We want to sell car park operators a mobile EV charging robot, so they can offer charging without digging up bays. It carries its own 70 kWh battery, drives to a parked car, stops across the aisle behind it and plugs itself in with nobody there. Inlets sit in the rear wing, 0.7 to 1.0 m off the floor and up to 0.5 m beyond the robot's side. Cars park askew. They also sink up to 20 mm or rise 5 mm while people load them, and that mustn't strain the inlet. Plug and inlet are GB/T 20234.3, and plugging in takes up to 140 N. Allow 10 kg for whatever is held out there, cable drag included. I want at least 35 kW into a normal 350 to 400 V car. The robot recharges from the same standard plug, put in by an attendant.

It has to live in existing car parks: at most 1.85 m long and 0.95 m wide, under 2.1 m headroom when driving, and under 1,000 kg for the goods lifts. It should turn round in a 2 m lane, manage 8 % ramps and do at least 0.8 m/s. Expect 40 °C in summer, dust, and water dripping off cars and ceilings, but no hosing down. There will be people and children about, so it must see all round, stop by itself, and have a stop button anyone can hit. A dead robot must be movable by hand.

We're planning 50 a year. Aim for a build cost under €60,000 each and under €100,000 of tooling in total, because the styling may well change after the first two years. Processes and suppliers are up to you.

# The design

**What the car park asks for**

Three cases size the machine: an 8 % ramp at full mass, the arm stretched out with 10 kg, and 140 N of plugging force well outside the body. The plug needs three positions and three angles, because cars stand askew and inlets lean.

**Fitting 70 kWh behind an arm**

Twelve modules of 29.2 V and 200 Ah in series give 350 V and 70 kWh, and weigh 450 kg. I stack them three high and four long. Two layers of six would add two 226 mm pitches to a 1,665 mm body, making 2.12 m against a limit of 1.85 m.

The pack takes the middle and rear, and its lid is the tray for switchgear and controllers. The arm stands at the front, 120 mm off centre toward the car. The two 21 kW converters stand beside its tower.

**Wheels that turn on the spot**

Two driven wheels on the middle axle and four castors turn the body in a circle of about 1.7 m. A steered pair at 60° on the same wheelbase would sweep over 3 m.

On six wheels a rigid axle would lift at a ramp's foot. Each drive wheel therefore hangs on a steel swing arm with 25 mm of travel each way; an 8 % crest needs 1,020 × 0.08 / 4 = 20 mm. The spring, at about 21 N/mm and 67 mm compressed, presses the wheel down with 1.4 kN × 537/367 = 2.05 kN.

The ramp takes 850 × 9.81 × 0.08 = 670 N, plus about 175 N of rolling drag. The geared servos give 2 × 67 / 0.125 = 1,070 N lastingly, and 1 m/s at 76 rpm.

**Reaching round the car's corner**

Three crossed slides with a wrist would also need six drives, and a cross slide inside the body would need its 0.5 m stroke at the height where the pack sits. A jointed arm keeps its bulk above the roof. Its links are 560 and 520 mm. For a level inlet 0.7 m high and 0.5 m out, the wrist pivot lies √(0.79² + 0.40²) = 0.89 m from the shoulder. The links add up to 1.08 m, but the upper arm can't dip below level, which leaves 0.98 m.

Each joint has a strain wave reducer, frameless motor, spring-applied brake and two encoders round a hollow shaft, in three sizes:

- **Turret and shoulder:** the motor gives 3 N m × 160 × 0.6 = 288 N m, and the reducer allows 281 lastingly. Full stretch with 10 kg is estimated at 280. The brake holds 2.5 × 160 = 400.
- **Elbow:** 134 N m lasting, against an estimated 125.
- **Wrist:** 30 N m lasting, 54 peak. Plugging loads the first wrist axis with at most 140 × 0.125 = 17.5 N m; 10 kg even at the plug's tip adds 98 × 0.28 = 27.

Plugging turns the turret with 140 × 0.8 = 112 N m. The link tubes are aluminium, 90 × 6 and 60 × 5 mm. At the joints' peak torques they see about 16 and 21 MPa in plain tube, and some three times that at the screw holes, against a fatigue strength of about 95 MPa. They are bonded into their sockets, and radial screws secure them.

**A plug that follows the car**

Holding the car's movement with the arm's motors would keep the arm live beside people for the whole charge. Instead the plug rides on a miniature rail with 33 mm of travel, drawn to its stop by a spring. Once latched, the arm sinks 25 mm and stands still, so the car may settle 25 or rise 8. Rubber buffers and a six-axis force sensor sit behind the plug, and a camera below sees its tip.

**Getting a thick cable past a turning turret**

The charging cable is 28 mm thick. Flexed at 7.5 diameters it wants a 210 mm radius, so its outside would lie 224 mm from the turret's axis, and the pack's case is 223 mm away. In a drum under the turret I therefore leave off the jacket and lay the four leads singly, in nearly four turns. They open and close as the turret turns through its ±170°. A plastic core of 180 mm stops a 12 mm power lead from closing below a radius of 96 mm, or 8 diameters.

The joints' own 48 V and data leads run through the hollow shafts from board to board.

**Heat, water and high voltage**

At 95 % efficiency the converters shed about 2.2 kW. Two fans draw air through holes in the nose, and it leaves by the open band between shell and skirt. At half their free flow the air warms by about 17 K. The pack is sealed, with an air-to-air heat exchanger on its back. The well round the turret has walls, a foam seal and a drain.

A fused disconnect behind a tail hatch parts the pack, and its terminals are capped.

**People around it**

Two safety lidars on opposite corners look out through the open band, and two more scan 115 mm above the floor. The stop button on the roof, 1.14 m up, is out of small children's reach, so each flank has another at 0.65 m, sunk in a cup until its head stands out by only 9 mm. Lidars and buttons act on the safety controller, which slows the wheels, then cuts wheel torque and arm power so that the brakes fall. Peak wheel torque stops 850 kg at 2 × 120 / 0.125 / 850 = 2.3 m/s², or in 0.22 m from full speed on the level, if the tyres grip.

**Making fifty a year**

The tooling limit rules out injection moulds for panels over a metre long. Shell, skirt and link covers are vacuum formed in flame-retardant ABS and trimmed on a router. This asks for draft and smooth corners, so the rear shell is two halves, pulled sideways and bonded over a spine. Routed ABS ribs hold the panels' shape.

Joint housings and elbow, 350 castings a year, are sand cast in A356 and milled, since die-casting tools would not pay. Small intricate covers are printed in nylon without tools. Chassis, tower and pack case are S235 tube and plate, cut, welded and powder coated. Shafts, hubs and flanges are turned. Reducers, motors, modules, converters, sensors, castors and wheels are bought.

**Order of assembly and service**

- Weld and coat the frame; fit castors and drives.
- Fit the deck units and disconnect, load the modules from the bottom up, and close the lid.
- Fit the electronics, then the rear shell.
- Set turret and upper arm on the foot as one unit; build outward to the tool.
- Fit the front shell, cable carrier and skirt.

For service the skirt comes off first, as its screws also hold the shell. The front shell then slides off forward, and after it the rear shell lifts off with the arm parked forward, once its harness is unplugged through the hatch.

**Check against the brief**

- **Energy:** met, 70 kWh.
- **Power:** met, 42 kW from 336 V up. The 125 A cable limit brings it down to 35 kW at 280 V.
- **Inlet position:** met on one of the car's rear wings, 0.89 m needed of 0.98 m. The 0.10 m to spare sideways takes a car about 15° askew, with the plug drawn back: 0.36 × sin 15° = 0.09 m. Missed in part on the other: there the arm must reach over backward, and the shoulder's 150° limit keeps it from low inlets at the full 0.5 m. The shoulder needs nearly 180°, as the upper arm lies almost level there. It then comes down on its cable loop, so whether the loop finds room between arm and roof has to be worked out.
- **10 kg held out:** to be tested. The estimated 280 N m leaves no margin against the shoulder's 281 at full stretch, and the elbow has only 7 %. Before release the arm's masses must be summed, and the controller must bar full stretch, which no inlet needs.
- **140 N plugging:** met on torque; alignment by camera and force to be tested.
- **Car movement:** met at a level inlet, 25 mm down and 8 up. At a leaning one the plug is also pushed or pulled along its axis, at the modelled 16° by 20 × sin 16° = 5.5 mm. Missed there, as 10 mm rubber buffers can't take that: the plug needs a softly sprung slide along its axis too, with a back stop that passes on the 140 N. Once latched, the arm must draw back to mid-travel: to be tested.
- **Recharging:** met, by a standard inlet in the front skirt.
- **Size:** met, about 1,665 × 860 mm over the stop buttons. Folded, the arm and its loops stand about 1.85 m high. Widening the cable loops from 3 × 28 = 84 mm to 96 mm in radius adds at most 24 mm, still under the 2.1 m.
- **Mass:** met on estimate, 850 kg.
- **2 m lane, 8 % ramp, 0.8 m/s:** met at 1.7 m, 1,070 N against 845 N, and 1 m/s. The climb asks for a grip of 845 / 4,100 = 0.21; if a wet ramp gives less, the wheel springs must press harder.
- **40 °C, dust and drips:** to be tested. The band is open, so hosing down stays forbidden. The pack's cooling isn't shown: its exchanger breathes the converters' exhaust, up to 40 + 17 = 57 °C, and can't cool the cells below that. It needs a duct from outside, and the cells' own heat has to be worked out.
- **Seeing and stopping:** the all-round view is met at leg height and missed above it. There a safety-rated sensor must watch the arm's space and stop the arm; from where it sees past the arm has to be worked out. The stop button is met for adults at 1.14 m on the roof, and for small children at 0.65 m on either flank. Stopping on a wet floor is to be tested, as full braking asks for a grip of nearly 0.5. The lidars' stop fields must be sized for a wet ramp, and the speed there with them: at its foot the low lidars see the floor 0.115 / 0.08 = 1.4 m ahead.
- **Moving a dead robot:** about 175 N on the level, with the brakes lifted from the wake battery. To be tested. Missed on an 8 % ramp, where it takes 845 N up and pulls with 670 − 175 = 495 N down: it needs a towing eye and a winch.
- **Cost and tooling:** not costed; quotes for the parts, forming moulds and casting patterns must settle both. Forming, sand casting and printing serve the aim. Whether six joints of our own beat a bought arm is open.

The weakest spot is the charging cable. Its jacketed loops at shoulder, elbow and wrist bend at little over three diameters, so it is a wear part. Worn insulation could shock someone: in the loops too the jacket must give way, here to a loose sleeve, and the radius at the bundle's middle must grow to 7.5 × 12 + 6 = 96 mm, so that each 12 mm lead bends freely. There, as in the drum, the leads lie on each other and need a flex test.

**Open points, not yet in the model**

- **Holding up release:** cable loops, arm sensor, plug slide, shoulder travel, arm load, pack cooling, recovery on ramps, costs.
- **To set before the first drive among people:** stop fields, speed on ramps.

design.py (build123d, millimetres) builds the pieces and their assembly, and ends with product, the parts list, where each made piece names the folder of its shop programs. Its other words: bodies: what moves as one, the first standing still; joins: how the copies of a body hold; joints: a tree, each at 0 in the pose drawn; stops: copies that meet at the end of a range; couples: gears, screws, belts and cables; rolls: how it runs on the floor; springs: their two ends; cables: drawn only; order: each copy with the way it comes from, and how far; show: about six seconds of the product at work; along: threaded on before the wire is fixed; yearly: how many are made in a year; spec: the ratings, loads, sizes and flows of such a product; drives: what moves each axis; tools: tool points with their payload. Part 1 of 5:

FILE: design.py
"""Mobile EV charging robot: a 70 kWh battery cart with a six-axis arm that plugs a DC connector into a parked car."""
import functools
import math
from types import SimpleNamespace

from build123d import *


# ---------------------------------------------------------------- body: x runs from the front to the rear, y toward the car
COVER_WALL, NOSE_WALL = 4, 3.5
SEAM_GAP = 1
SHELL_EDGE = 365  # lower edge of the white shell
SHELL_SEAM = -465
BOND_LINE = 0.18  # the rear halves are bonded on the centre line, over a spine, then filled and painted
# level outlines: height, front, rear, half width, and how square the nose, the tail and the flanks are
SHELL_CONTOURS = [
    (300, -829, 832, 425, 5.7, 7.5, 2.6), (365, -828, 830, 425, 5.7, 7.5, 2.6), (600, -822, 821, 423, 5.6, 7.2, 2.6), (800, -808, 802, 415, 5.4, 6.8, 2.6),
    (950, -780, 774, 401, 5.3, 6.2, 2.6), (1030, -752, 745, 386, 5.2, 5.8, 2.65), (1078, -727, 720, 367, 5.2, 5.5, 2.7), (1099, -712, 702, 346, 5.2, 5.2, 2.7),
    (1106, -690, 690, 326, 5.2, 5, 2.7), (1112, -560, 682, 310, 5, 4.6, 2.7), (1121, -300, 674, 296, 4, 3.8, 2.6), (1129, -130, 664, 280, 3, 3, 2.5),
    (1147, -20, 636, 244, 2.5, 2.5, 2.3), (1176, 80, 580, 186, 2.2, 2.2, 2.2), (1201, 180, 495, 115, 2, 2, 2), (1211, 260, 410, 55, 2, 2, 2), (1213, 320, 350, 11, 2, 2, 2)]
RIDGE, ROOF_FROM = 0.028, 1030  # roof and tail fall away from the centre line, which gives the halves their draft
SKIRT_EDGE, BAND_EDGE = 135, 343  # the dark band between skirt and shell is an open slot, through which the lidars look
SKIRT_SEAM_X, SKIRT_SEAM_Y = -430, 280
SKIRT_CONTOURS = [
    (100, -700, 768, 340, 5.3, 8, 2.7), (130, -736, 796, 372, 5.4, 8, 2.7), (170, -775, 816, 397, 5.5, 8, 2.7), (220, -804, 826, 412, 5.6, 7.8, 2.65),
    (280, -820, 831, 420, 5.7, 7.5, 2.6), (322, -824, 832, 422, 5.7, 7.5, 2.6), (332, -821, 829, 419, 5.7, 7.5, 2.6), (339, -815, 823, 413, 5.7, 7.5, 2.6),
    (350, -812, 820, 410, 5.7, 7.5, 2.6), (395, -811, 819, 409, 5.7, 7.5, 2.6)]
VENT_PITCH, VENT_ROW, VENT_BOTTOM, VENT_WAIST, VENT_TOP, VENT_HALF = 28, 16, 400, 500, 760, 305
VENT_SIZES = ((0.65, 8), (0.85, 6.5), (1, 4.5))  # the holes fade toward the rim of the patch
PATCH_Y, PATCH_Z = (-315, -105, 105, 315), (*range(456, 790, 4 * VENT_ROW), 900, 1000, 1060, 1090)  # the nose's surface is laid out in patches
WELL_R, WELL_RING_D, WELL_RING_WALL, WELL_RING_H, WELL_LEAN, WELL_RISE = 118, 250, 6, 49, 3.2, -45  # the well's wall leans with the roof, which rises on this bearing
WELL_SEAL, WELL_DRAIN = (254, 238, 8), (105, 40)  # foam, squeezed by 30 %; the drain's radius and bearing
HOOP_LAP, HOOP_BOND, HOOP_DEEP, HOOP_REBATE, HOOP_END, SEAM_SEAL_T = 12, 8, 20, 6, 96, 8  # a hoop in the rear shell laps under the seam and carries its foam strip
SPINE_T, SPINE_DEEP = 20, 25  # backs the joint of the rear halves
HATCH_AT, HATCH_WAY, HATCH_SIZE, HATCH_R, HATCH_GAP, HATCH_BOND, HATCH_LEDGE = (800, -150, 770), (1, -0.19, 0.13), (140, 264), 24, 1, 12, 16  # service hatch in the tail
HATCH_LID_DEEP, HATCH_FRAME_DEEP, HATCH_BOSS_D, HATCH_GRIP, INSERT_D, INSERT_L = 14, 23, 9, 4, 5, 8
SONAR_D, SONAR_L, SONAR_SPOTS = 22, 24, ((-270, 450), (310, 450))  # x and z, on both sides
SKIRT_SONAR_D, SKIRT_SONAR_Y, SKIRT_SONAR_Z = 16, 233, 314
STOP_AT, STOP_WAY, STOP_CUP_D, STOP_CUP_H, STOP_CUP_FLOOR, STOP_CUP_WALL = (90, -234, 1136), (-0.1, -0.3, 1), 80, 34, 3, 3  # 17 of finger room round the head, to twist it free
CUP_HOSE_D, CUP_DRAIN_R, CUP_OUTFALL = 8, 30, (90, -402)  # a hose, bonded in the cup's low side, drains it through the ribs
SIDE_STOP_AT = (200, 650)  # x and z, on both sides: within small children's reach, and well behind the arm
INLET_Z, INLET_FACE, INLET_CAP_D, INLET_HOLES, INLET_DEEP, INLET_BRACKET_T = 246, -754, 80, 60, 70, 5
INLET_BORE, INLET_OUTER, INLET_COLLAR, INLET_PINS = 65, 72, 44, 30  # GB/T 20234.3: it takes the plug's 63 nose, 40 deep
FINGER_D, FINGER_Y, CAP_LIP_Z = 28, 46, 8  # a scallop at each side of the cap lets a finger behind its rim
RIB_T, SHELL_RIB_Z, LOW_RIB_Z, RIB_CORNER, RIB_GLUE = 8, 380, 180, 8, 0.15  # ribs are bonded in with a gap-filling methacrylate, which takes up to 4 mm of the formed walls' scatter
RIB_Y = 318  # the ribs' inner edges pass the rails and the pack
REAR_RIB_OPENING = ((781, 200), (740, 245), (647, 245), (647, RIB_Y))
FRONT_RIB_EARS = ((680, 192), (680, 268), (596, 268), (596, RIB_Y))
LOW_RIB_OPENINGS, DRIVER_HOLE = {-1: ((712, 150), (650, 250)), 1: ((760, 150), (700, 235))}, 14
INLET_SPIGOT, INLET_GROOVE, INLET_SEAL = (INLET_BORE - 0.6, 10), (60.2, 4), (60, 3)  # the cap's O-ring is squeezed by 20 %
LIMITER_D, LIMITER_BORE, LIMITER_FLANGE = 10, 7, (18, 1.6)  # flanged steel sleeves: each rib is held between the flange under the screw's head and the post or the deck
# The posts stand where a straight driver reaches their screws from below, and outside the lidars' fields
FRONT_POSTS = [(-612, -282), (-612, 282), (-694, -205)]
REAR_POSTS = [(x, side * y) for x, y in ((-340, 330), (20, 330), (400, 330), (660, 260)) for side in (-1, 1)]
POST_D = 16

# ---------------------------------------------------------------- chassis and running gear
TUBE_H, TUBE_W, TUBE_WALL, TUBE_R = 60, 40, 3, 6
FRAME_TOP, DECK_T = 300, 4
FRAME_LOW, DECK_TOP, SKIRT_RIB_Z = FRAME_TOP - TUBE_H, FRAME_TOP + DECK_T, FRAME_TOP - RIB_T
RAIL_Y, RAIL_FROM, RAIL_TO = 295, -580, 620
DECK_SIZE, DECK_CORNERS = (1600, 770), (260, 200)  # radii in front and at the rear
DECK_GROMMETS = {-1: (-615, 165), 1: (700, -125)}  # for the leads of what hangs under the front and the rear
GLAND_HOLE = 20.5  # for M20 cable glands
GLANDS = {"plus": (-640, -215), "minus": (-640, -250), "earth": (-650, 80), "signal": (-612, 112), "left": (-498, 17), "right": (-460, 17), "drain": (-518, 228)}
CASTOR_X, CASTOR_D, CASTOR_W, CASTOR_H, CASTOR_TRAIL = (-520, 500), 125, 46, 165, 45
CASTOR_PLATE, CASTOR_HOLES, CASTOR_PLATE_T, CASTOR_PAD_T = (120, 100), (90, 70), 6, 10
CASTOR_SWIVEL = 90
SKIRT_STAY_X = (-390, 60)  # two more legs under each rail, for the low rib of the skirt to bear on
WHEEL_D, WHEEL_W, WHEEL_Y, WHEEL_PCD = 250, 60, 165, 50  # set well in, as their lower halves reach below the skirt
AXLE_Z = WHEEL_D / 2
PIVOT_X, PIVOT_Z, PIVOT_D, BUSH_D, BUSH_L, BUSH_FLANGE = -367, 180, 20, 23, 10, 1.5
SWING_Y, SWING_T, LUG_T, LUG_GAP, LUG_W, LUG_EARS = 110, 40, 12, 2, 80, 40
GEARBOX, GEARBOX_PILOT, GEARBOX_PCD, GEARBOX_REACH, WHEEL_MOTOR, WHEEL_WEB = (100, 100, 84), 80, 100, 60, (190, 80, 80), 12
WHEEL_SEAT = SWING_Y - SWING_T / 2 + GEARBOX_REACH - WHEEL_Y
SPRING_X, SPRING_SEAT, SPRING_PLATE_T, SEAT_D, SEAT_T, SEAT_SPIGOT = 170, 105, 12, 66, 5, (46, 10)
GUIDE_X, SPRING_PAD_T, TONGUE_Z, SPRING_HOLE = 250, 12, (146, 168), 25  # the arm's tongue runs between a bump stop and a washer
SPRING = SimpleNamespace(wire=8, outer=64, coils=11.5, free=240, fitted=FRAME_TOP - SPRING_PLATE_T - SPRING_SEAT - 2 * SEAT_T)  # 21 N/mm: 1.1 to 3.3 kN on the wheel
GUIDE_L, GUIDE_D, GUIDE_BORE, BUMP_STOP_L, BUMP_STOP_D = 126, 16, 11, 16, 40
STOP_WASHER_D = 34
# How far a swing arm turns up and down, about 4 degrees: 25 mm each way keeps the wheel on the floor through a change of grade of 10 %
BUMP = round(math.degrees((FRAME_LOW - SPRING_PAD_T - BUMP_STOP_L - TONGUE_Z[1]) / (GUIDE_X + BUMP_STOP_D / 2 - PIVOT_X)), 2)
DROOP = round(math.degrees((TONGUE_Z[0] - FRAME_LOW + SPRING_PAD_T + GUIDE_L) / (GUIDE_X + STOP_WASHER_D / 2 - PIVOT_X)), 2)
ARM_X, ARM_Y = -560, 120
CROSS_X = (ARM_X, PIVOT_X, GUIDE_X, RAIL_TO - TUBE_W / 2)
TOWER_Y, ARM_PLATE_TOP, ARM_PLATE_T, PEDESTAL_D, PEDESTAL_WALL = (ARM_Y - 80, ARM_Y + 80), 1085, 20, 160, 4
# Under the well the charging cable has no jacket. Its four continuous-flex leads lie singly in a drum round the arm's pedestal, in turns that open and close as the turret turns
DRUM_D, DRUM_WALL, DRUM_FLOOR, DRUM_H, DRUM_TOP_T, WELD_LEDGE = 320, 4, 915, 135, 4, 5
COIL_R, COIL_FROM, COIL_TURNS, COIL_EASE = 122, 170, 4, 110  # the bearing at which the turns begin, and the length over which they rise into the carrier
COIL_CORE_D, COIL_CORE_BORE, COIL_CORE_H, COIL_CORE_TAPER, COIL_CORE_RELIEF = 180, 163, 120, (6, 20), 4  # a plastic sleeve on the pedestal: the turns cannot close beyond it
CABLE_SLOT, CABLE_RISE, LINER_FLANGE = (100, 42), 30, 3  # in the drum's floor; the cable climbs out of the drum at this angle
LINER_R, LINER_REACH, LINER_BEND, LINER_SLEEVE = 110, 42, 90, 34  # its mouth lies on this radius, so far from the slot's middle; the bend of its bore, and its sleeve's diameter

# ---------------------------------------------------------------- battery and electrics
CASE_FROM, CASE_TO, CASE_HALF, CASE_T, CASE_BACK_T = -335, 635, 305, 2, 4
CASE_BACK = CASE_TO + CASE_BACK_T
# The case is sealed: it is welded tight, its walls press into a foam strip under the lid, leads pass in glands, and the screws through it are bedded in sealant
LEVELS, LID_SPACER, LID_T = (345, 560, 775, 975), 15, 4  # the top of each pair of rails
LID_Z = LEVELS[-1] + LID_SPACER
LID_TOP = LID_Z + LID_T
LID_SEAL_W, LID_SEAL_T, LID_SEAL_SQUEEZED = 10, 8, 5.5
CASE_TOP = LID_Z - LID_SEAL_SQUEEZED
PACK_VENT_D, COOLER_WINDOW, COOLER_WINDOWS = 50, (180, 60), 330  # the cooler stirs the air in the case through two windows, so far apart
ANGLE, ANGLE_T, RAIL_BOLT_DROP, RAIL_BOLT_X = 40, 6, 24, (-300, -76, 376, 600)
MODULE, MODULE_X, MODULE_HOLES, MODULE_FOOT = (220, 590, 160), (-189, 37, 263, 489), (170, 560), 12
TERMINAL_Y, TERMINAL_H, BUSBAR_W, BUSBAR_T, LUG_REACH, LUG_D = 225, 10, 30, 3, 38, 13
TERMINAL_CAP, CONTACTOR_POLES = (36, 16, 1.5), 28  # the cap's width, its height over the terminal, and its wall
LID_SCREW_X = (MODULE_X[0] - 85, MODULE_X[1] - 85, MODULE_X[2] + 85, MODULE_X[3] + 85)
HV_LANES = (-215, -150, -85, -20)  # pack plus, pack minus, output plus, output minus
FRONT_DUCT, REAR_DUCT = -317, 617  # the gaps between the modules and the ends of the case
GROMMET_HOLE, GROMMET_SHEET = 22, 4
LID_GLANDS = {"plus": (590, -188), "minus": (607, -110), "cells": (285, -125), "suppressor": (40, 130)}
HV_X, HV_BOX, HV_BOX_WALL, HV_BOX_POST, HV_BOX_FOOT, HV_COVER_H = -250, (140, 262), 3, 11, (100, 15), 19  # an insulating box round the contactors, parted at the leads' axes
HV_LEAD_D, PRECHARGE_D, PRECHARGE_LANES, COIL_LEAD = 12, 6, (HV_LANES[0] + 32, HV_LANES[0] + 22), (16, 31)  # a coil's lead lies so far beside its lane and above the lid
FAN_X, FAN_Y, FAN_Z, FAN_SIZE, FAN_DEEP, FAN_HOLES = -735, -100, (470, 595), 120, 38, 105
FAN_PANEL_Y, FAN_PANEL_W, FAN_PANEL_TOP, FAN_PANEL_FOOT, PANEL_T, FILTER_T = -88, 200, 680, 32, 4, 8
FAN_GROMMET = (-24, sum(FAN_Z) / 2)  # y and z
BAFFLE_SEAL_T, BAFFLE_SEAL_SQUEEZED, BAFFLE_SEAL_W, BAFFLE_BEAD = 10, 7, 15, 2
BAFFLE_X, BAFFLE_OPENING = FAN_X - BAFFLE_SEAL_SQUEEZED, ((-87, sum(FAN_Z) / 2), (158, 257))  # the fans draw only what comes in through the nose
SADDLE_AT, SADDLE_HOLES, SHEET_T = (-30, 40), 54, 2  # holds the charging cable where it leaves the meter
LIDAR_D, LIDAR_H, LIDAR_HOLES = 50, 64, 66
LIDAR_SPOTS = {-1: (-640, 325), 1: (682, -325)}  # on opposite corners: each sees one end and one flank, 354 above the floor
LOW_LIDAR_X, SCANNER_PAD = {-1: CROSS_X[0], 1: CROSS_X[-1]}, (90, 70)  # two more hang under the end members and scan below the skirt, 115 above the floor
EAR, EAR_T, SOCKET_H = 12, 4, 8  # the mounting flanges and the sockets of the boxed units
BACK_POLES, BACK_POLES_Y, BACK_WINDOW = 56, 10, (60, 96)  # the service disconnect's terminals pass this window with their lugs and caps on


def unit(sold, size, grams, finish, *spots, screws=2, top="plug", strip=None, material="aluminium and plastics", turn=0):
    return SimpleNamespace(sold=sold, size=size, grams=grams, finish=finish, spots=spots, screws=screws, top=top, strip=strip or (min(size[0] - 10, 60), 18), material=material, turn=turn)


UNITS = {
    "Charge converter": unit("isolated DC/DC converter module 21 kW, 280 to 400 V in, 200 to 750 V out, fused, with its own fans", (286, 84, 340), 15000, "zinc steel",
                             (-545, -55, DECK_TOP), (-545, -145, DECK_TOP), screws=4, top="grille", strip=(240, 40)),
    "Distribution box": unit("high-voltage distribution box 450 V: two inlet contactors with a 160 A fuse, three fused two-pole outlets", (110, 76, 90), 1900, "black paint",
                             (-524, -238, DECK_TOP), screws=4, strip=(100, 60)),
    "Earth bar": unit("earth bar with six screw terminals, 25 mm2", (80, 24, 16), 150, "brass", (-655, 225, DECK_TOP), (-230, 60, LID_TOP), material="brass"),  # its screws bond it to the steel
    "Wheel servo drive": unit("two-axis servo drive 48 V 2 x 40 A, CANopen, safe torque off, 50 A brake chopper, brake outputs with a 24 V release input", (110, 150, 50), 1500,
                              "black anodised aluminium", (-463, ARM_Y, DECK_TOP), screws=4, top="fins"),
    "Braking resistor": unit("braking resistor 1.2 ohm 800 W in a perforated steel guard, with thermal switch", (60, 60, 340), 1700, "black paint", (-418, -236, DECK_TOP), screws=4, material="steel and ceramic", turn=90),
    "Inertial unit": unit("inertial measuring unit 24 V, CAN", (44, 40, 24), 90, "orange anodised aluminium", (-463, 245, DECK_TOP)),
    "Pack vent": unit("breather and burst vent for a battery case, IP67, with its gasket", (64, 64, 18), 90, "black plastic", (495, 0, DECK_TOP), screws=4, top="closed", material="pa6"),
    "Fire suppressor": unit("aerosol fire suppressor 30 g with a thermal and a 24 V electric trigger", (160, 60, 28), 600, "red paint", (-120, 130, LID_Z), top="closed"),
    "Wake battery": unit("LiFePO4 wake-up battery 24 V 10 Ah with protection and thermistor", (66, 180, 150), 3000, "black plastic", (692, 0, DECK_TOP), screws=4),
    "Contactor": unit("sealed DC contactor 1000 V 200 A, 24 V coil", (56, 48, 62), 430, "black plastic", *((HV_X, y, LID_TOP) for y in HV_LANES), top="lugs"),
    "Precharge unit": unit("precharge relay 450 V 20 A with resistor 50 ohm 100 W", (80, 34, 40), 250, "gold anodised aluminium", (-50, -183, LID_TOP)),
    "Main fuse": unit("DC fuse 500 V 200 A in a closed, touch-proof holder", (110, 48, 50), 450, "white plastic", (250, HV_LANES[0], LID_TOP), top="closed"),
    "Current sensor": unit("battery current sensor 1000 V 300 A, shunt type, touch-proof, 24 V, CAN", (90, 40, 50), 250, "black plastic", (420, HV_LANES[1], LID_TOP)),
    "Service disconnect": unit("manual service disconnect 1000 V with a 250 A fuse and interlock, touch-proof, for a wall, with its gasket", (120, 84, 66), 900, "orange plastic",
                               (CASE_BACK, -160, 825), screws=4, top="handle"),
    "Service panel": unit("service panel 24 V: key switch, brake release relays, 48 V 150 W step-up converter, socket for the shell's harness", (70, 100, 50), 450, "grey plastic",
                          (CASE_BACK, -150, 700), top="key"),
    "Rescue grip": unit("hold-to-run grip switch 24 V on a 3 m coiled lead, in its holder", (90, 32, 36), 350, "yellow plastic", (CASE_BACK, -224, 700), top="closed"),
    "Pack cooler": unit("air-to-air heat exchanger for closed cabinets, 25 W/K, with its own fans 24 V 40 W and its gasket, IP55", (420, 250, 90), 6500, "light grey paint",
                        (CASE_BACK, 75, 740), screws=4, top="grille"),
    "Energy meter": unit("DC energy meter 1000 V 200 A with shunt and cable terminals", (70, 120, 56), 700, "light grey plastic", (-30, -52, LID_TOP)),
    "Motion supply": unit("isolated DC/DC converter 350 V to 48 V, 3 kW, with fused outputs", (240, 130, 62), 4200, "aluminium", (200, 200, LID_TOP), screws=4, top="fins"),
    "Control supply": unit("isolated DC/DC converter 350 V to 24 V, 600 W, with fused outputs and a battery charger", (130, 90, 45), 1000, "aluminium", (420, 220, LID_TOP), top="fins"),
    "Plug supply": unit("DC/DC converter 24 V to 12 V, 120 W", (90, 60, 35), 350, "aluminium", (560, 220, LID_TOP), top="fins"),
    "Load switch": unit("power distribution module 24 V 30 A: ten fused outputs, switched and pulsed over CAN, with low-voltage cut-off", (90, 60, 32), 300, "black plastic", (560, 32, LID_TOP)),
    "Arm contactor": unit("DC contactor 60 V 40 A with a force-guided mirror contact, 24 V coil", (50, 44, 58), 300, "light grey plastic", (378, 150, LID_TOP), (458, 150, LID_TOP)),
    "Computer": unit("fanless industrial computer 24 V 60 W, six Ethernet and three CAN ports", (200, 130, 58), 2400, "dark grey anodised aluminium", (180, 60, LID_TOP), screws=4, top="fins"),
    "Arm controller": unit("six-axis arm controller 48 V with a 20 A fused output, brake chopper, CAN FD", (160, 110, 55), 1400, "black paint", (400, 70, LID_TOP), screws=4),
    "Router": unit("mobile data router 24 V 6 W, with its aerials inside the plastic shell", (90, 70, 30), 280, "blue paint", (560, 110, LID_TOP)),
    "Safety controller": unit("two-channel safety controller 24 V with relay outputs and contactor feedback", (100, 80, 58), 500, "yellow plastic", (130, -65, LID_TOP)),
    "Battery master": unit("battery management master 24 V, 96 cells, CAN, contactor outputs with their own supply input", (130, 80, 35), 450, "black plastic", (285, -65, LID_TOP)),
    "Charge controller": unit("DC charge controller GB/T 27930, 24 V, CAN", (100, 70, 35), 350, "grey plastic", (435, -50, LID_TOP)),
    "Insulation monitor": unit("insulation monitor 1000 V DC, 24 V", (80, 60, 30), 200, "light grey plastic", (565, -40, LID_TOP)),
}

# ---------------------------------------------------------------- arm
SHOULDER_Z, UPPER_ARM, FOREARM, ELBOW_OFFSET = 1222, 560, 520, 131  # the link covers pass each other with 4 between them
HEADING, LIFT, BEND, WRIST_1, WRIST_2, ROLL = 127, 29.5, 88, 3, 35, -25
FOOT_D, FOOT_T, FOOT_PCD = 160, 12, 136
# Joint modules. z = 0 is the reducer's seat, the output looks up, and the stub for the next link points along +x.
JOURNAL, SHAFT_BORE, BEARING_D, BEARING_W = 17, 13, 26, 5  # ball bearing 6803
SHAFT_END, SHAFT_FLATS, SHAFT_PLAY = 16, 15, 0.06  # two flats drive the brake's disc
WIRE_TUBE, WIRE_TUBE_WALL, WIRE_TUBE_SEAT = 12, 0.5, 12.03  # its bore, the cable port and the lead hole pass the finished leads' plugs
TUBE_BEARING_D, TUBE_BEARING_W, SHAFT_FLOOR = 18, 4, 4  # ball bearing 6701, in the rotor shaft: the wire tube's second seat
WEB_T, POST_R, POST_ANGLES, BRAKE_EAR, CAP_POST = 8, 32, (60, 180, 300), 2, 20
BOARD_D, BOARD_T, BOARD_HOLE, LEAD_ANGLE = 76, 1.6, 15, 120
BOARD_SOCKETS = {"axis": (26, 14), "axis CAN": (29, -15), "stub": (2, -30), "stub CAN": (21.5, -19), "motor": (-3, 32), "brake": (-27, -13)}  # named for where their cables go
BUS_PITCH = 5  # XT30
RING_D, RING_T, RING_GAP, COLLET_H, SPRING_HUB, HEAD_R, HEAD_SIZE = 30, 3, 2, 7, (18, 3.5), 12, (5, 6, 1.5)
HUB_COLLAR, HUB_WEB, PILOT_H = 3, 8, 0.8
GASKET_T, GASKET_SQUEEZED, CAP_WALL, CAP_LIP, CAP_GAP = 4, 2.85, 3, 1, 1
CAST_STOCK, CAST_FILLET, CABLE_PORT, LEAD_HOLE, LEAD_IN = 2.5, 2.5, 12, 13, 0.5


def module(**sizes):
    j = SimpleNamespace(**sizes)
    j.input_z = j.out_z + 1 - j.length
    j.stator_z = j.input_z - 2 - j.stack
    j.end_turns = (j.coils - j.stack) / 2
    j.web_z = min(j.input_z - j.seat - j.in_m, j.stator_z - j.end_turns) - 1.5
    j.back_z = j.web_z - WEB_T
    j.board_z = j.back_z - BRAKE_EAR - j.post
    j.cap_z = j.board_z - BOARD_T - CAP_POST - 11
    j.hub_z = j.out_z + HUB_COLLAR
    return j


# At full stretch and payload the shoulder holds 280 N m and the elbow 125, so their reducers are of the high-torque kind. rated: N m at 2000 rpm; lasting: the limit of the mean torque.
# brake: N m, diameter, height, grams. At full stretch and payload it holds 1.4 times the shoulder's load and 3 times the elbow's, before the reducer's friction.
LARGE = module(
    name="Large", lengths=(20, 14, 25), stub_screw=16, frame=32, ratio=160, rated=178, lasting=281, peak=484, flange=147, flange_t=11, pcd=132, m=5, body=115, depth=32.5, out_z=25, length=65.5, bore=36, shaft=44,
    out_d=97, out_pcd=72, in_d=54, in_pcd=45, in_m=4, reducer_grams=(3060, 900, 400),
    motor=100, stack=19, coils=29, gap_d=75, rotor_bore=62, rim=2.5, torque=3, motor_grams=(418, 190, 214), seat=21, brake=(2.5, 54, 18, 300), post=25,
    barrel=126, collar=149, rear_bore=116, end_z=-114, cap_r=14, stub_z=-58, stub=102, socket=90, stub_face=86, socket_deep=18, stub_m=6, hub_pocket=56)
MEDIUM = module(
    name="Medium", lengths=(16, 12, 20), stub_screw=16, frame=25, ratio=160, rated=87, lasting=140, peak=229, flange=115, flange_t=9, pcd=102, m=4, body=90, depth=27.5, out_z=21, length=55.5, bore=29, shaft=35,
    out_d=76, out_pcd=57, in_d=42, in_pcd=35.5, in_m=3, reducer_grams=(1428, 420, 200),
    motor=85, stack=13, coils=24, gap_d=63, rotor_bore=51, rim=2.2, torque=1.4, motor_grams=(164, 172, 120), seat=16, brake=LARGE.brake, post=25,
    barrel=116, collar=116, rear_bore=106, end_z=-110, cap_r=10, stub_z=-55, stub=102, socket=90, stub_face=80, socket_deep=18, stub_m=6)
SMALL = module(
    name="Small", lengths=(12, 12, 20), stub_screw=12, frame=17, ratio=100, rated=24, lasting=39, peak=54, flange=84, flange_t=7, pcd=74, m=3, body=64, depth=28.5, out_z=20, length=56.5, bore=19, shaft=24,
    out_d=54, out_pcd=40, in_d=32, in_pcd=25.5, in_m=3, reducer_grams=(680, 200, 120),
    motor=60, stack=10, coils=19, gap_d=43, rotor_bore=33, rim=1.8, torque=0.5, motor_grams=(68, 72, 54), seat=16, brake=(0.6, 44, 13, 130), post=20,
    barrel=90, collar=90, rear_bore=80, end_z=-80, cap_r=20, stub_z=-38, stub=70, socket=60, stub_face=64, socket_deep=16, stub_m=4, hub_pocket=47)
ELBOW = SimpleNamespace(barrel=96, collar=96, rear_bore=84, end_z=-95, stub_z=MEDIUM.out_z - MEDIUM.stub_z - ELBOW_OFFSET, stub=SMALL.stub, socket=SMALL.socket,
                        stub_face=72, socket_deep=SMALL.socket_deep, stub_m=SMALL.stub_m, stub_screw=SMALL.stub_screw)  # z = 0 is the reducer's output face
SOCKET_PLAY, HUB_PLAY, STUB_SCREWS = 0.1, 0.05, 6  # retaining compound fills the play and carries the moment, 5 MPa at the peak; a grade that parts when warmed. The screws clock and secure the socket
SHOULDER_OFFSET = LARGE.stub_face + LARGE.hub_z - LARGE.stub_z
WRIST_STEP = SMALL.stub_face + SMALL.hub_z - SMALL.stub_z
UPPER_TUBE = (LARGE.socket, 6, LARGE.stub_face - LARGE.socket_deep, UPPER_ARM - MEDIUM.stub_face + MEDIUM.socket_deep)  # diameter, wall, from, to; drawn to h9 outside
FORE_TUBE = (SMALL.socket, 5, ELBOW.stub_face - ELBOW.socket_deep, FOREARM - SMALL.stub_face + SMALL.socket_deep)

# link covers, along the link: x, the two sides in y, half the height, and the corner radius at each side
LINK_WALL, LINK_DRAFT, LINK_SEAM, SPOT_FACE_D, SPOT_FACE = 3, 3, 0.25, 8, 0.5
UPPER_ROWS = [(0, -83, 85, 83, 26, 18), (110, -83, 83, 80, 36, 20), (280, -82, 79, 75, 42, 20), (440, -79, 75, 70, 36, 16), (UPPER_ARM, -75, 74, 67, 22, 12)]
FORE_ROWS = [(0, -53, 88, 66, 20, 48), (90, -50, 92, 65, 28, 54), (250, -47, 100, 61, 34, 54), (410, -50, 110, 56, 28, 46), (FOREARM, -54, 115, 53, 20, 40)]
LINK_RIB_T, UPPER_RIBS, FORE_RIBS = 14, (230, 370), (185, 350)
CHARGE_CABLE_D, CABLE_MOUTH, UPPER_CABLE, FORE_CABLE = 28, 25, (-54, -33), (60, 18)  # where the charging cable lies in each link, y and z
THIN_LEAD_D = 8  # its earth and its control lead, which lie beside the two power leads
UPPER_SLOTS, FORE_SLOTS, SLOT_W = ((125, 130), (470, 130)), ((8, 104),), 34  # middle and length
WRIST_EXIT = (95, 15)  # where it leaves the forearm's end, y and z
# A guide under the forearm holds the cable where it crosses the crook, out of the upper arm's way up to this fold: its middle, its skew, its diameter and length
FOLD, CROOK, CROOK_SKEW, CROOK_SLEEVE = 135, (215, -22, -80), 20, (38, 32)
CROOK_FOOT, CROOK_SCREW_Y, CROOK_BED = -68, (-26, -4), 0.5  # a bed of sealant takes up the formed wall's scatter
TURRET_D, TURRET_FROM, TURRET_TOP, TURRET_EDGE, PRINT_WALL = 155, 1122, 1314, 18, 2.5
# A carrier hangs from the turret into the well and takes the cable round with it, so that the loop on the roof keeps its place beside the shoulder
CARRIER_BEARING, CARRIER_R, CARRIER_Z, CARRIER_SLEEVE, CARRIER_ROOM = -15, 99, -160, (40, 48), (232, 166)  # from the arm's heading and the shoulder's axis; the ring that it runs in
CARRIER_T, CARRIER_ARC, CARRIER_SCREW_Z, CARRIER_SCREW_ANGLE = 5, 40, -51.5, 15
# tool: z = 0 is the flange's face and z runs into the car's inlet; x points down to the camera
FLANGE_D, FLANGE_T, FLANGE_PCD, FLANGE_PILOT = 63, 14, 50, 31.5  # ISO 9409-1-50-4-M6
TOOL_PLATE_D, TOOL_PLATE_T, TONGUE_W, TONGUE_L = 84, 10, 36, 122
TOOL_BOLT_SEAT, BUS_GROOVE = 3.5, (12, 6, 30, 45)  # the groove's width, depth, reach and bearing
# The plug rides on a miniature profile rail of size 12, and a spring draws it down on its stop. Once it is latched the arm sinks by 25, so that the car may
# settle by 25 or rise by 8 while the arm stands still; the plug then hangs on the inlet with 45 N, as a hand-held one does
FLOAT_TRAVEL, FLOAT_REST, FLOAT_SEAM, FLOAT_DOWEL_L = 33, 15, 0.5, 36
SLIDE = SimpleNamespace(x=16, length=114, width=12, height=8, waist=10, pitch=25, seat=3.5, top=13, gap=3, carriage=(45.4, 27), block=32.4, holes=20, thread=3.5)
FLOAT_POST, FLOAT_POST_GROOVE, FLOAT_POST_AT = (4, 11.5, 5), 2.6, (30, -21)  # diameter, height and stud; the floating post stands opposite the fixed one
FLOAT_SPRING = SimpleNamespace(wire=1.2, outer=12, coils=26, free=47, fitted=2 * FLOAT_POST_AT[0] + FLOAT_POST_GROOVE)  # lengths inside the hooks; 9 to 27 N
PLUG_PLATE_D, PLUG_PLATE_T, PLUG_PLATE_Z = 83, 7, TOOL_PLATE_T + SLIDE.top
SENSOR_Z = PLUG_PLATE_Z + PLUG_PLATE_T
SENSOR_D, SENSOR_BORE, SENSOR_T, SENSOR_PCD = 82, 61, 12, 72  # force and torque sensor behind the plug
BUFFER_D, BUFFER_H, BUFFER_R, BUFFER_ANGLES = 12, 10, 35.5, (25, 50)  # compliant coupling: 2 N m from the cable moves the tip 1 mm, which the sensor tells
HOLDER_D, HOLDER_FROM, HOLDER_TO, HOLDER_MOUTH, NECK_Z, NECK_SIZE = 90, -10, 108, 72, 26, (70, 50)
PLUG_FROM, PLUG_TIP, PLUG_NOSE_D, GLAND_Z, GLAND_LEAN, GLAND_L = SENSOR_Z + SENSOR_T + BUFFER_H, 178, 63, 82, 55, 66  # GB/T 20234.3 DC plug
POD_X, POD_SIZE, POD_Z, POD_EDGE, POD_SCREWS = 98, (82, 96, 225), 16, 36, (86, 110)
CAMERA_SIZE, CAMERA_HOLES = (34, 60, 106), 20  # its lenses stand close behind the slot, and see the tip of the plug

CENTRED_UP = (Align.CENTER, Align.CENTER, Align.MIN)
CENTRED_DOWN = (Align.CENTER, Align.CENTER, Align.MAX)
CLEARANCE = {3: 3.4, 4: 4.5, 5: 5.5, 6: 6.6, 8: 9, 10: 11}
COARSE_CLEARANCE = {3: 3.6, 4: 4.8, 5: 5.8, 6: 7}
PITCH = {3: 0.5, 4: 0.7, 5: 0.8, 6: 1, 8: 1.25, 10: 1.5, 20: 1.5, 22: 1.5}
CAP_HEAD = {3: (5.5, 2.5), 4: (7, 3), 5: (8.5, 4), 6: (10, 5), 8: (13, 6), 10: (16, 8)}  # ISO 4762: head and key
BUTTON_HEAD = {3: (5.7, 1.65, 2), 4: (7.6, 2.2, 2.5), 6: (10.5, 3.3, 4)}  # ISO 7380: head, height and key


# ================================================================ shared features
def polar(radius, angle):
    return radius * math.cos(math.radians(angle)), radius * math.sin(math.radians(angle))


def circle_of(diameter, count=12, start=0):
    return [polar(diameter / 2, start + 360 * k / count) for k in range(count)]


def grid_of(length, width, x=0, y=0):
    return [(x + a * length / 2, y + b * width / 2) for a in (-1, 1) for b in (-1, 1)]


def both_sides(spots):
    return [(x, side * y) for x, y in spots for side in (-1, 1)]


def hole(at, way, d, depth, tap=False, sink=0, flat=False):
    """A hole that enters at a point and runs along way. A tapped one is drawn at the thread's size; if blind, its tap drill goes three pitches on."""
    return SimpleNamespace(at=Vector(at), way=Vector(way).normalized(), d=d, depth=depth, tap=tap, sink=sink, flat=flat)


def holes_down(spots, z, d, depth, **how):
    return [hole((x, y, z), (0, 0, -1), d, depth, **how) for x, y in spots]


def drill(holes):
    """Takes these holes out of the piece that is being built."""
    cutters = []
    for h in holes:
        r = h.d / 2
        top = [(0, -12), (h.sink / 2 + 0.4, -12), (h.sink / 2 + 0.4, -0.4), (r, h.sink / 2 - r)] if h.sink else [(0, -3), (r, -3)]
        core, further = r - PITCH.get(h.d, 0) / 2, h.depth + 3 * PITCH.get(h.d, 0)
        end = [(r, h.depth), (core, h.depth), (core, further), (0, further + 0.6 * core)] if h.tap == "blind" else [(r, h.depth), (0, h.depth)]
        section = Face(Wire.make_polygon([(u, 0, v) for u, v in top + end]))
        cutters.append(Plane(h.at, z_dir=h.way).location * Solid.revolve(section, 360, Axis.Z))
    add(cutters, mode=Mode.SUBTRACT)


def turned(outside, bore=()):
    """A body of revolution about z. Both outlines are lists of (diameter, z), from the top down."""
    inside = list(bore) or [(0, outside[0][1]), (0, outside[-1][1])]
    return Solid.revolve(Face(Wire.make_polygon([(d / 2, 0, z) for d, z in [*outside, *inside[::-1]]])), 360, Axis.Z)


def ring(outer, inner, low, high):
    return turned([(outer, high), (outer, low)], [(inner, high), (inner, low)])


def block(x0, x1, y0, y1, z0, z1):
    return Solid.make_box(x1 - x0, y1 - y0, z1 - z0, Plane((x0, y0, z0)))


def folded(corners, thickness, width):
    """A strip along y, bent square at each corner with an inside radius of one thickness. The corners (x, z) lie on its middle line."""
    with BuildPart() as strip:
        with BuildSketch(Plane.XZ):
            with BuildLine():
                FilletPolyline(*corners, radius=1.5 * thickness)
            trace(line_width=thickness)
        extrude(amount=width / 2, both=True)
    return strip.part


# ================================================================ shell and skirt
def eased(rows, count):
    """Outlines at close steps, on curves that pass through the given ones and never overshoot them."""
    steps = [math.dist(a[:4], b[:4]) ** 0.5 for a, b in zip(rows, rows[1:])]
    rates = [[(v - u) / h for u, v in zip(a, b)] for a, b, h in zip(rows, rows[1:], steps)]
    slopes = [rates[0], *([2 * p * q / (p + q) if p * q > 0 else 0 for p, q in zip(a, b)] for a, b in zip(rates, rates[1:])), rates[-1]]
    out = []
    for i in range(count):
        s, k = i * sum(steps) / (count - 1), 0
        while k < len(steps) - 1 and s > steps[k]:
            s, k = s - steps[k], k + 1
        t, h = s / steps[k], steps[k]
        out.append([(1 + 2 * t) * (1 - t) ** 2 * a + t * (1 - t) ** 2 * h * p + t * t * (3 - 2 * t) * b + t * t * (t - 1) * h * q
                    for a, b, p, q in zip(rows[k], rows[k + 1], slopes[k], slopes[k + 1])])
    return out


def contour(row, count=48):
    """Points round one level outline: a superellipse."""
    z, front, rear, half, nose, tail, flank = row
    points = []
    for c, s in circle_of(2, count, 180 / count):
        low, high = 0.9, 1.5
        for _ in range(40):
            r = (low + high) / 2
            low, high = (r, high) if abs(r * c) ** (tail if c > 0 else nose) + abs(r * s) ** flank < 1 else (low, r)
        points.append(Vector((front + rear + (rear - front) * r * c) / 2, half * r * s, z))
    return points


def ridged(row):
    """One outline of the shell, with the fall toward both sides."""
    z, front, rear, half, *_ = row
    roof = min(max((z - ROOF_FROM) / 70, 0), 1)
    return [p + Vector(max(2 * p.X - front - rear, 0) / (rear - front) * (1 - roof), 0, roof) * RIDGE * (0.6 * half - abs(p.Y)) for p in contour(row)]


def skin(grid, wall):
    """The solid through these outlines; with a wall, the room inside it."""
    count = len(grid)
    wires = []
    for i, level in enumerate(grid):
        below, above = grid[max(i - 1, 0)], grid[min(i + 1, count - 1)]
        points = [p - (level[(k + 1) % len(level)] - level[k - 1]).cross(above[k] - below[k]).normalized() * wall for k, p in enumerate(level)]
        if i in (0, count - 1):
            points = [Vector(p.X, p.Y, points[0].Z) for p in points]
        wires.append(Wire([Edge.make_spline(points, periodic=True, parameters=list(range(len(points) + 1)))]))
    return Solid.make_loft(wires)


@functools.cache
def shell_body(wall=0):
    return skin([ridged(row) for row in eased(SHELL_CONTOURS, 36)], wall)


@functools.cache
def skirt_body(wall=0):
    return skin([contour(row) for row in eased(SKIRT_CONTOURS, 26)], wall)


def outline_at(rows, z):
    a, b = next((a, b) for a, b in zip(rows, rows[1:]) if b[0] > z)
    return [u + (v - u) * (z - a[0]) / (b[0] - a[0]) for u, v in zip(a, b)]


def on_end(rows, end, y, z):
    """The plane that touches the nose (end = -1) or the tail (1) at y and z."""
    _, front, rear, half, nose, tail, flank = outline_at(rows, z)

    def reach(v):
        return (front + rear + end * (rear - front) * (1 - abs(v / half) ** flank) ** (1 / (tail if end > 0 else nose))) / 2
    return Plane((reach(y), y, z), z_dir=(2 * end, end * (reach(y - 1) - reach(y + 1)), 0))


def on_side(rows, side, x, z):
    _, front, rear, half, nose, tail, flank = outline_at(rows, z)
    along = (2 * x - front - rear) / (rear - front)
    return Plane((x, side * half * (1 - abs(along) ** (tail if along > 0 else nose)) ** (1 / flank), z), z_dir=(0, side, 0))


def through_skin(at, d):
    return Solid.make_cylinder(d / 2, 60, Plane(at.origin - at.z_dir * 30, x_dir=at.x_dir * 0.6 + at.y_dir * 0.8, z_dir=at.z_dir))


def vents():
    """Place and size of the cooling holes, in staggered rows."""
    holes = []
    for row in range((VENT_TOP - VENT_BOTTOM) // VENT_ROW + 1):
        z = VENT_BOTTOM + VENT_ROW * row
        for k in range(-14, 15):
            y = VENT_PITCH * (k + row % 2 / 2)
            out = (abs(y / VENT_HALF) ** 3 + (max(z - VENT_WAIST, 0) / (VENT_TOP - VENT_WAIST)) ** 3) ** (1 / 3)
            holes += [(on_end(SHELL_CONTOURS, -1, y, z), d) for limit, d in VENT_SIZES if out < limit][:1]
    return holes


def side_sonars(side):
    return [on_side(SHELL_CONTOURS, side, x, z) for x, z in SONAR_SPOTS]


def side_stop(side):
    return Plane(on_side(SHELL_CONTOURS, side, *SIDE_STOP_AT).origin, x_dir=(0, 0, 1), z_dir=(0, side, 0))


def skirt_sonars(end):
    return [on_end(SKIRT_CONTOURS, end, side * SKIRT_SONAR_Y, SKIRT_SONAR_Z) for side in (-1, 1)]


STOP, HATCH = Plane(STOP_AT, z_dir=STOP_WAY), Plane(HATCH_AT, x_dir=(-HATCH_WAY[1], HATCH_WAY[0], 0), z_dir=HATCH_WAY)
FAR, HALF_GAP = 1300, SEAM_GAP / 2
FRONT_SHELL_TRIM = (-FAR, SHELL_SEAM - HALF_GAP, -FAR, FAR, SHELL_EDGE, FAR)


def rear_shell_trim(side):
    return SHELL_SEAM + HALF_GAP, FAR, *sorted((side * BOND_LINE / 2, side * FAR)), SHELL_EDGE, FAR


def end_trim(end):
    return *sorted((end * 600, end * FAR)), HALF_GAP - SKIRT_SEAM_Y, SKIRT_SEAM_Y - HALF_GAP, SKIRT_EDGE, BAND_EDGE


def flank_trim(end, side):
    return *sorted((SKIRT_SEAM_X + end * HALF_GAP, end * FAR)), *sorted((side * (SKIRT_SEAM_Y + HALF_GAP), side * FAR)), SKIRT_EDGE, BAND_EDGE


def panel(body, trim, wall=COVER_WALL):
    """The wall of a body, inside the trimming box."""
    return (body() & block(*trim)) - body(wall)


def well(radius=WELL_R):
    return Solid.make_cylinder(radius, 100, Plane((ARM_X, ARM_Y, 1050)))


def hatch_outline(grown):
    sharp = Face.make_rect(*(size + 2 * grown for size in HATCH_SIZE))
    return sharp.fillet_2d(HATCH_R + grown, sharp.vertices())


def hatch_prism(grown, low, high=10):
    return Solid.extrude(Pos(0, 0, low) * hatch_outline(grown), (0, 0, high - low))


def make_front_shell():
    with BuildPart() as shell:
        add(panel(shell_body, FRONT_SHELL_TRIM, NOSE_WALL))
        add(well(), mode=Mode.SUBTRACT)
        add([through_skin(at, d) for at, d in vents()], mode=Mode.SUBTRACT)
    borders = [Plane((0, 0, z)) for z in PATCH_Z] + [Plane((0, y, 0), z_dir=(0, 1, 0)) for y in PATCH_Y]
    return Solid(shell.part.shell().split(Compound([Face.make_rect(2 * FAR, 2 * FAR, border) for border in borders]), keep=Keep.ALL)[0])


def rear_shell(side):
    with BuildPart() as shell:
        add(panel(shell_body, rear_shell_trim(side)))
        add([*(through_skin(at, SONAR_D) for at in side_sonars(side)), through_skin(side_stop(side), STOP_CUP_D)], mode=Mode.SUBTRACT)
        add(well() if side > 0 else [through_skin(STOP, STOP_CUP_D), HATCH.location * hatch_prism(0, -30)], mode=Mode.SUBTRACT)
    return shell.part


def make_rear_shell_left():
    return rear_shell(-1)


def make_rear_shell_right():
    return rear_shell(1)


FINGER_SCALLOPS = [hole((INLET_FACE - INLET_COLLAR - 25, side * FINGER_Y, INLET_Z), (1, 0, 0), FINGER_D, 25, flat=True) for side in (-1, 1)]


def skirt_end(end):
    with BuildPart() as skirt:
        add(panel(skirt_body, end_trim(end)))
        add([through_skin(at, SKIRT_SONAR_D) for at in skirt_sonars(end)], mode=Mode.SUBTRACT)
        if end < 0:
            add(Solid.make_cylinder(INLET_CAP_D / 2 + 1, 100, Plane((INLET_FACE, 0, INLET_Z), x_dir=(0, 0.6, 0.8), z_dir=(-1, 0, 0))), mode=Mode.SUBTRACT)
            drill(FINGER_SCALLOPS)
    return skirt.part


def make_skirt_front():
    return skirt_end(-1)


def make_skirt_rear():
    return skirt_end(1)


def plain_panel(trim):
    with BuildPart() as skirt:
        add(panel(skirt_body, trim))
    return skirt.part


def make_skirt_corner_left():
    return plain_panel(flank_trim(-1, -1))


def make_skirt_corner_right():
    return plain_panel(flank_trim(-1, 1))


def make_skirt_side_left():
    return plain_panel(flank_trim(1, -1))


def make_skirt_side_right():
    return plain_panel(flank_trim(1, 1))


def arcs(points):
    return [Edge.make_three_point_arc(*points[k:k + 3]) for k in range(0, len(points) - 1, 2)]

def rib_holes(end, z):
    """For the limiters at the posts, or for the driver under them; for the stop cup's drain; and under the deck for the tips of the lidar's and the earth bar's screws."""
    posts = holes_down(REAR_POSTS if end > 0 else FRONT_POSTS, z + RIB_T, DRIVER_HOLE if z == LOW_RIB_Z else LIMITER_D + 0.2, RIB_T + 0.5)
    (x, y), bar = LIDAR_SPOTS[end], UNITS["Earth bar"]
    tips = [(x + a, y + b) for a, b in LIDAR_SCREWS] + [tuple((unit_place(bar) * Pos(unit_holes(bar)[0])).position)[:2]] * (end < 0)
    return posts + holes_down([CUP_OUTFALL] * (end > 0 and z > LOW_RIB_Z) + tips * (z == SKIRT_RIB_Z), z + RIB_T, LIMITER_D + 0.2, RIB_T + 0.5)


def rib(body, z, end, seam, inner, wall=COVER_WALL):
    """A level U of sheet whose edge follows the inside of the cover, as a chain of arcs."""
    quarter = block(*sorted((seam + 3 * end, end * FAR)), -FAR, 0, 0, FAR)
    narrowest = min((section(body(wall), Plane.XY.offset(h)).face() for h in (z, z + RIB_T)), key=lambda face: face.outer_wire().length)
    edge = (narrowest & quarter).edges().filter_by(GeomType.LINE, reverse=True).sort_by(SortBy.LENGTH)[-1]
    half = []
    for k in range(49):
        p, t = edge.position_at(k / 48), edge.tangent_at(k / 48)
        half.append(tuple(p + Vector(-t.Y, t.X) * math.copysign(RIB_GLUE, t.Y * p.X - t.X * p.Y))[:2])
    half.sort(key=lambda p: end * p[0] + p[1])
    points = [*half[:-1], (half[-1][0], 0), *((x, -y) for x, y in half[-2::-1])]
    opening = [(points[-1][0], inner[-1][1]), *((end * x, y) for x, y in inner[::-1])]
    with BuildPart() as plate:
        with BuildSketch(Plane.XY.offset(z)):
            with BuildLine():
                add(arcs(points))
                FilletPolyline(points[-1], *opening, *((x, -y) for x, y in opening[::-1]), points[0], radius=RIB_CORNER)
            make_face()
        extrude(amount=RIB_T, dir=(0, 0, 1))
        drill(rib_holes(end, z))
    return plate.part


def make_front_shell_rib():
    return rib(shell_body, SHELL_RIB_Z, -1, SHELL_SEAM, ((-BAFFLE_X, FRONT_RIB_EARS[0][1]), *FRONT_RIB_EARS), NOSE_WALL)


def make_rear_shell_rib():
    return rib(shell_body, SHELL_RIB_Z, 1, SHELL_SEAM, REAR_RIB_OPENING)


def make_front_skirt_rib():
    return rib(skirt_body, SKIRT_RIB_Z, -1, SKIRT_SEAM_X, ((REAR_RIB_OPENING[0][0], 120), *FRONT_RIB_EARS))


def make_rear_skirt_rib():
    return rib(skirt_body, SKIRT_RIB_Z, 1, SKIRT_SEAM_X, REAR_RIB_OPENING)


def low_rib(end):
    """Holds the skirt near its lower edge, and passes a knock on to the legs under the rails."""
    leg_end, leg_side = abs(CASTOR_X[end > 0]) + TUBE_H / 2 + 1, RAIL_Y + TUBE_W / 2 + 1
    return rib(skirt_body, LOW_RIB_Z, end, SKIRT_SEAM_X, (*LOW_RIB_OPENINGS[end], (leg_end, RAIL_Y - TUBE_W), (leg_end, leg_side)))


def make_front_low_rib():
    return low_rib(-1)


def make_rear_low_rib():
    return low_rib(1)


FRAME_FOOT, HOOP_STEP = SHELL_RIB_Z + RIB_T + RIB_GLUE, SHELL_SEAM + 2
HOOP_PLANE = Plane.YZ.offset(HOOP_STEP)


def under_shell(plane, low, high, outer, inner, count=96):
    """A band in an upright plane, between two depths under the shell's inside; it runs from low to high along the plane's x, or down to the rib."""
    limits = Solid.make_box(high - low, FAR, 2, Plane((low, FRAME_FOOT, -1)))
    line = Wire(((plane.location.inverse() * section(shell_body(COVER_WALL), plane, mode=Mode.PRIVATE).face()).outer_wire() & limits).edges())
    inward = math.copysign(1, line.tangent_at(0.5).cross(Vector(0, SHELL_EDGE) - line.position_at(0.5)).Z)
    sides = []
    for depth in (outer, inner):
        points = [line.position_at(k / count) + line.tangent_at(k / count).rotate(Axis.Z, 90) * inward * depth for k in range(count + 1)]
        for k in (0, -1):  # the ends are cut square
            end = line.position_at(-k)
            points[k] = Vector(points[k].X, FRAME_FOOT) if end.Y < FRAME_FOOT + 1 else Vector(end.X, points[k].Y)
        sides.append(points)
    return plane.location * Face(Wire([*arcs(sides[0]), *arcs(sides[1]), *(Edge.make_line(sides[0][k], sides[1][k]) for k in (0, -1))]))


def hoop_span(side, end=HOOP_END):
    """From the flank to the wall of the well."""
    return sorted((side * FAR, ARM_Y + side * end))


def seam_hoop(side):
    with BuildPart() as hoop:
        extrude(under_shell(HOOP_PLANE, *hoop_span(side), RIB_GLUE, HOOP_DEEP), HOOP_BOND, dir=(1, 0, 0))
        extrude(under_shell(HOOP_PLANE, *hoop_span(side), HOOP_REBATE, HOOP_DEEP), HOOP_LAP, dir=(-1, 0, 0))
    return hoop.part


def make_seam_hoop_left():
    return seam_hoop(-1)


def make_seam_hoop_right():
    return seam_hoop(1)


def make_seam_seal(side):
    """Lies on the hoop under the edges of both shells, and ends against the well's seal."""
    with BuildPart() as strip:
        extrude(under_shell(HOOP_PLANE, *hoop_span(side, HOOP_END - 2 * HOOP_LAP), HOOP_REBATE - SEAM_SEAL_T, HOOP_REBATE - 0.02), HOOP_LAP, dir=(-1, 0, 0))
        add(well(WELL_SEAL[0] / 2), mode=Mode.SUBTRACT)
    return strip.part


def make_roof_spine():
    """From the hoop over the roof, and down the tail to the rib."""
    with BuildPart() as spine:
        extrude(under_shell(Plane.XZ.offset(SPINE_T / 2), HOOP_STEP + HOOP_BOND + RIB_GLUE, FAR, RIB_GLUE, SPINE_DEEP, count=120), SPINE_T, dir=(0, 1, 0))
    return spine.part


HATCH_SCREWS = [(0, side * (HATCH_SIZE[1] - HATCH_LEDGE - HATCH_GAP) / 2) for side in (-1, 1)]
HATCH_SEAT = -HATCH_LID_DEEP - GASKET_SQUEEZED


def hatch_skin(wall):
    return HATCH.location.inverse() * shell_body(wall)


def make_hatch_frame():
    """Bonded behind the opening in the tail; z = 0 is the skin. The lid comes down on its two bosses."""
    with BuildPart() as frame:
        add(hatch_prism(HATCH_BOND, -HATCH_FRAME_DEEP) & hatch_skin(COVER_WALL + RIB_GLUE))
        add([hatch_prism(0, HATCH_SEAT), hatch_prism(-HATCH_LEDGE, -HATCH_FRAME_DEEP)], mode=Mode.SUBTRACT)
        with Locations(*((x, y, HATCH_SEAT) for x, y in HATCH_SCREWS)):
            Cylinder(HATCH_BOSS_D / 2, GASKET_SQUEEZED, align=CENTRED_UP)
        drill(holes_down(HATCH_SCREWS, -HATCH_LID_DEEP, INSERT_D, HATCH_FRAME_DEEP))
    return frame.part


def make_hatch_seal():
    with BuildPart() as seal:
        with BuildSketch():
            add(hatch_outline(-0.3))
            add(hatch_outline(-HATCH_LEDGE), mode=Mode.SUBTRACT)
            with Locations(*HATCH_SCREWS):
                Circle(HATCH_BOSS_D / 2 + 0.1, mode=Mode.SUBTRACT)
        extrude(amount=GASKET_T)
    return seal.part


def make_hatch_lid():
    """Flush with the tail, with a flat rim behind for the seal."""
    with BuildPart() as lid:
        add(hatch_prism(-HATCH_GAP, -HATCH_LID_DEEP) & hatch_skin(0))
        add(hatch_prism(-HATCH_LEDGE, -HATCH_FRAME_DEEP) & hatch_skin(COVER_WALL), mode=Mode.SUBTRACT)
        drill([*holes_down(HATCH_SCREWS, 0, 8.4, HATCH_LID_DEEP - HATCH_GRIP), *holes_down(HATCH_SCREWS, 0, CLEARANCE[4], HATCH_FRAME_DEEP)])
    return lid.part


def make_air_baffle():
    """Stands on the front shell's rib and parts the cool air in the nose from the warm air behind. In the flat: x is the robot's y, and y is the height."""
    foot = SHELL_RIB_Z + RIB_T
    inside = section(shell_body(NOSE_WALL) & block(-FAR, 0, 0, FAR, foot, FAR), Plane.YZ.offset(BAFFLE_X - RIB_T)).face()
    edge = inside.edges().filter_by(GeomType.LINE, reverse=True).sort_by(SortBy.LENGTH)[-1]
    half = []
    for k in range(25):
        p, t = edge.position_at(k / 24), edge.tangent_at(k / 24)
        half.append((p.Y - BAFFLE_BEAD * abs(t.Z), p.Z - BAFFLE_BEAD * abs(t.Y)))
    half.sort(key=lambda p: p[1] - p[0])
    half = [(half[0][0], foot), *half[1:-1], (0, half[-1][1])]
    points = [*half, *((-y, z) for y, z in half[-2::-1])]
    with BuildPart() as baffle:
        with BuildSketch():
            with BuildLine():
                add(arcs(points))
                Line(points[-1], points[0])
            make_face()
            with Locations(BAFFLE_OPENING[0]):
                RectangleRounded(*BAFFLE_OPENING[1], 8, mode=Mode.SUBTRACT)
        extrude(amount=RIB_T)
    return baffle.part


def make_baffle_seal():
    middle, (wide, high) = BAFFLE_OPENING
    with BuildPart() as seal:
        with BuildSketch(), Locations(middle):
            RectangleRounded(wide + 2 * BAFFLE_SEAL_W, high + 2 * BAFFLE_SEAL_W, 8 + BAFFLE_SEAL_W)
            RectangleRounded(wide, high, 8, mode=Mode.SUBTRACT)
        extrude(amount=BAFFLE_SEAL_T)
    return seal.part


POST_H = SHELL_RIB_Z - DECK_TOP
POST_HOLES = [hole((0, 0, POST_H), (0, 0, -1), 6, 14, tap="blind"), hole((0, 0, 0), (0, 0, 1), 6, 14, tap="blind")]


def make_shell_post():
    with BuildPart() as post:
        Cylinder(POST_D / 2, POST_H, align=CENTRED_UP)
        drill(POST_HOLES)
    return post.part


STOP_CUP_OUTLINE = ([(STOP_CUP_D - 0.2, STOP_CUP_H), (STOP_CUP_D - 0.2, 0)],
                    [(STOP_CUP_D - 2 * STOP_CUP_WALL, STOP_CUP_H), (STOP_CUP_D - 2 * STOP_CUP_WALL, STOP_CUP_FLOOR), (22.3, STOP_CUP_FLOOR), (22.3, 0)])
CUP_DRAIN = hole((-CUP_DRAIN_R, 0, 0), (0, 0, 1), CUP_HOSE_D, STOP_CUP_FLOOR + 1)


def make_stop_cup():
    """Sinks the stop button into the roof, so that only its head shows."""
    with BuildPart() as cup:
        add(turned(*STOP_CUP_OUTLINE))
        drill([CUP_DRAIN])
    return cup.part


def make_side_stop_cup():
    """For the flanks: it opens sideways, and needs no drain."""
    with BuildPart() as cup:
        add(turned(*STOP_CUP_OUTLINE))
    return cup.part


def make_inlet_cap():
    """Its face leans with the skirt; the spigot plugs into the inlet's collar, where an O-ring seals and holds it."""
    (spigot, deep), (root, wide) = INLET_SPIGOT, INLET_GROOVE
    with BuildPart() as cap:
        Cylinder(INLET_CAP_D / 2, 30, align=CENTRED_UP)
        split(bisect_by=Plane((0, 0, 15), z_dir=(-0.26, 0, 1)), keep=Keep.BOTTOM)
        chamfer(cap.faces().sort_by(Axis.Z)[-1].edges(), 1.5)
        add(turned([(spigot, 0), (spigot, (wide - deep) / 2), (root, (wide - deep) / 2), (root, -(wide + deep) / 2), (spigot, -(wide + deep) / 2), (spigot, 1 - deep), (spigot - 2, -deep)],
                   [(root - 5, 0), (root - 5, -deep)]))
        with GridLocations(0, INLET_CAP_D, 1, 2):  # the notches for the fingers
            Box(FINGER_D, INLET_CAP_D - spigot - 2, CAP_LIP_Z, align=CENTRED_UP, mode=Mode.SUBTRACT)
    return cap.part


# ================================================================ chassis
def frame_tube(length):
    """Along z, 60 in x and 40 in y."""
    with BuildPart() as tube:
        with BuildSketch():
            RectangleRounded(TUBE_H, TUBE_W, TUBE_R)
            RectangleRounded(TUBE_H - 2 * TUBE_WALL, TUBE_W - 2 * TUBE_WALL, TUBE_R - TUBE_WALL, mode=Mode.SUBTRACT)
        extrude(amount=length)
        drill(tube_vent(length))
    return tube.part


def tube_vent(length):
    return [hole((0, TUBE_W / 2, length / 2), (0, -1, 0), 5, TUBE_WALL + 3)]


SIDE_RAIL_L, CROSS_L = RAIL_TO - RAIL_FROM, 2 * RAIL_Y - TUBE_W
CASTOR_LEG_L, TOWER_LEG_L = FRAME_LOW - CASTOR_H - CASTOR_PAD_T, DRUM_FLOOR - ARM_PLATE_T - DECK_TOP


def make_side_rail():
    return frame_tube(SIDE_RAIL_L)


def make_cross_member():
    return frame_tube(CROSS_L)


def make_castor_leg():
    return frame_tube(CASTOR_LEG_L)


def make_tower_leg():
    return frame_tube(TOWER_LEG_L)
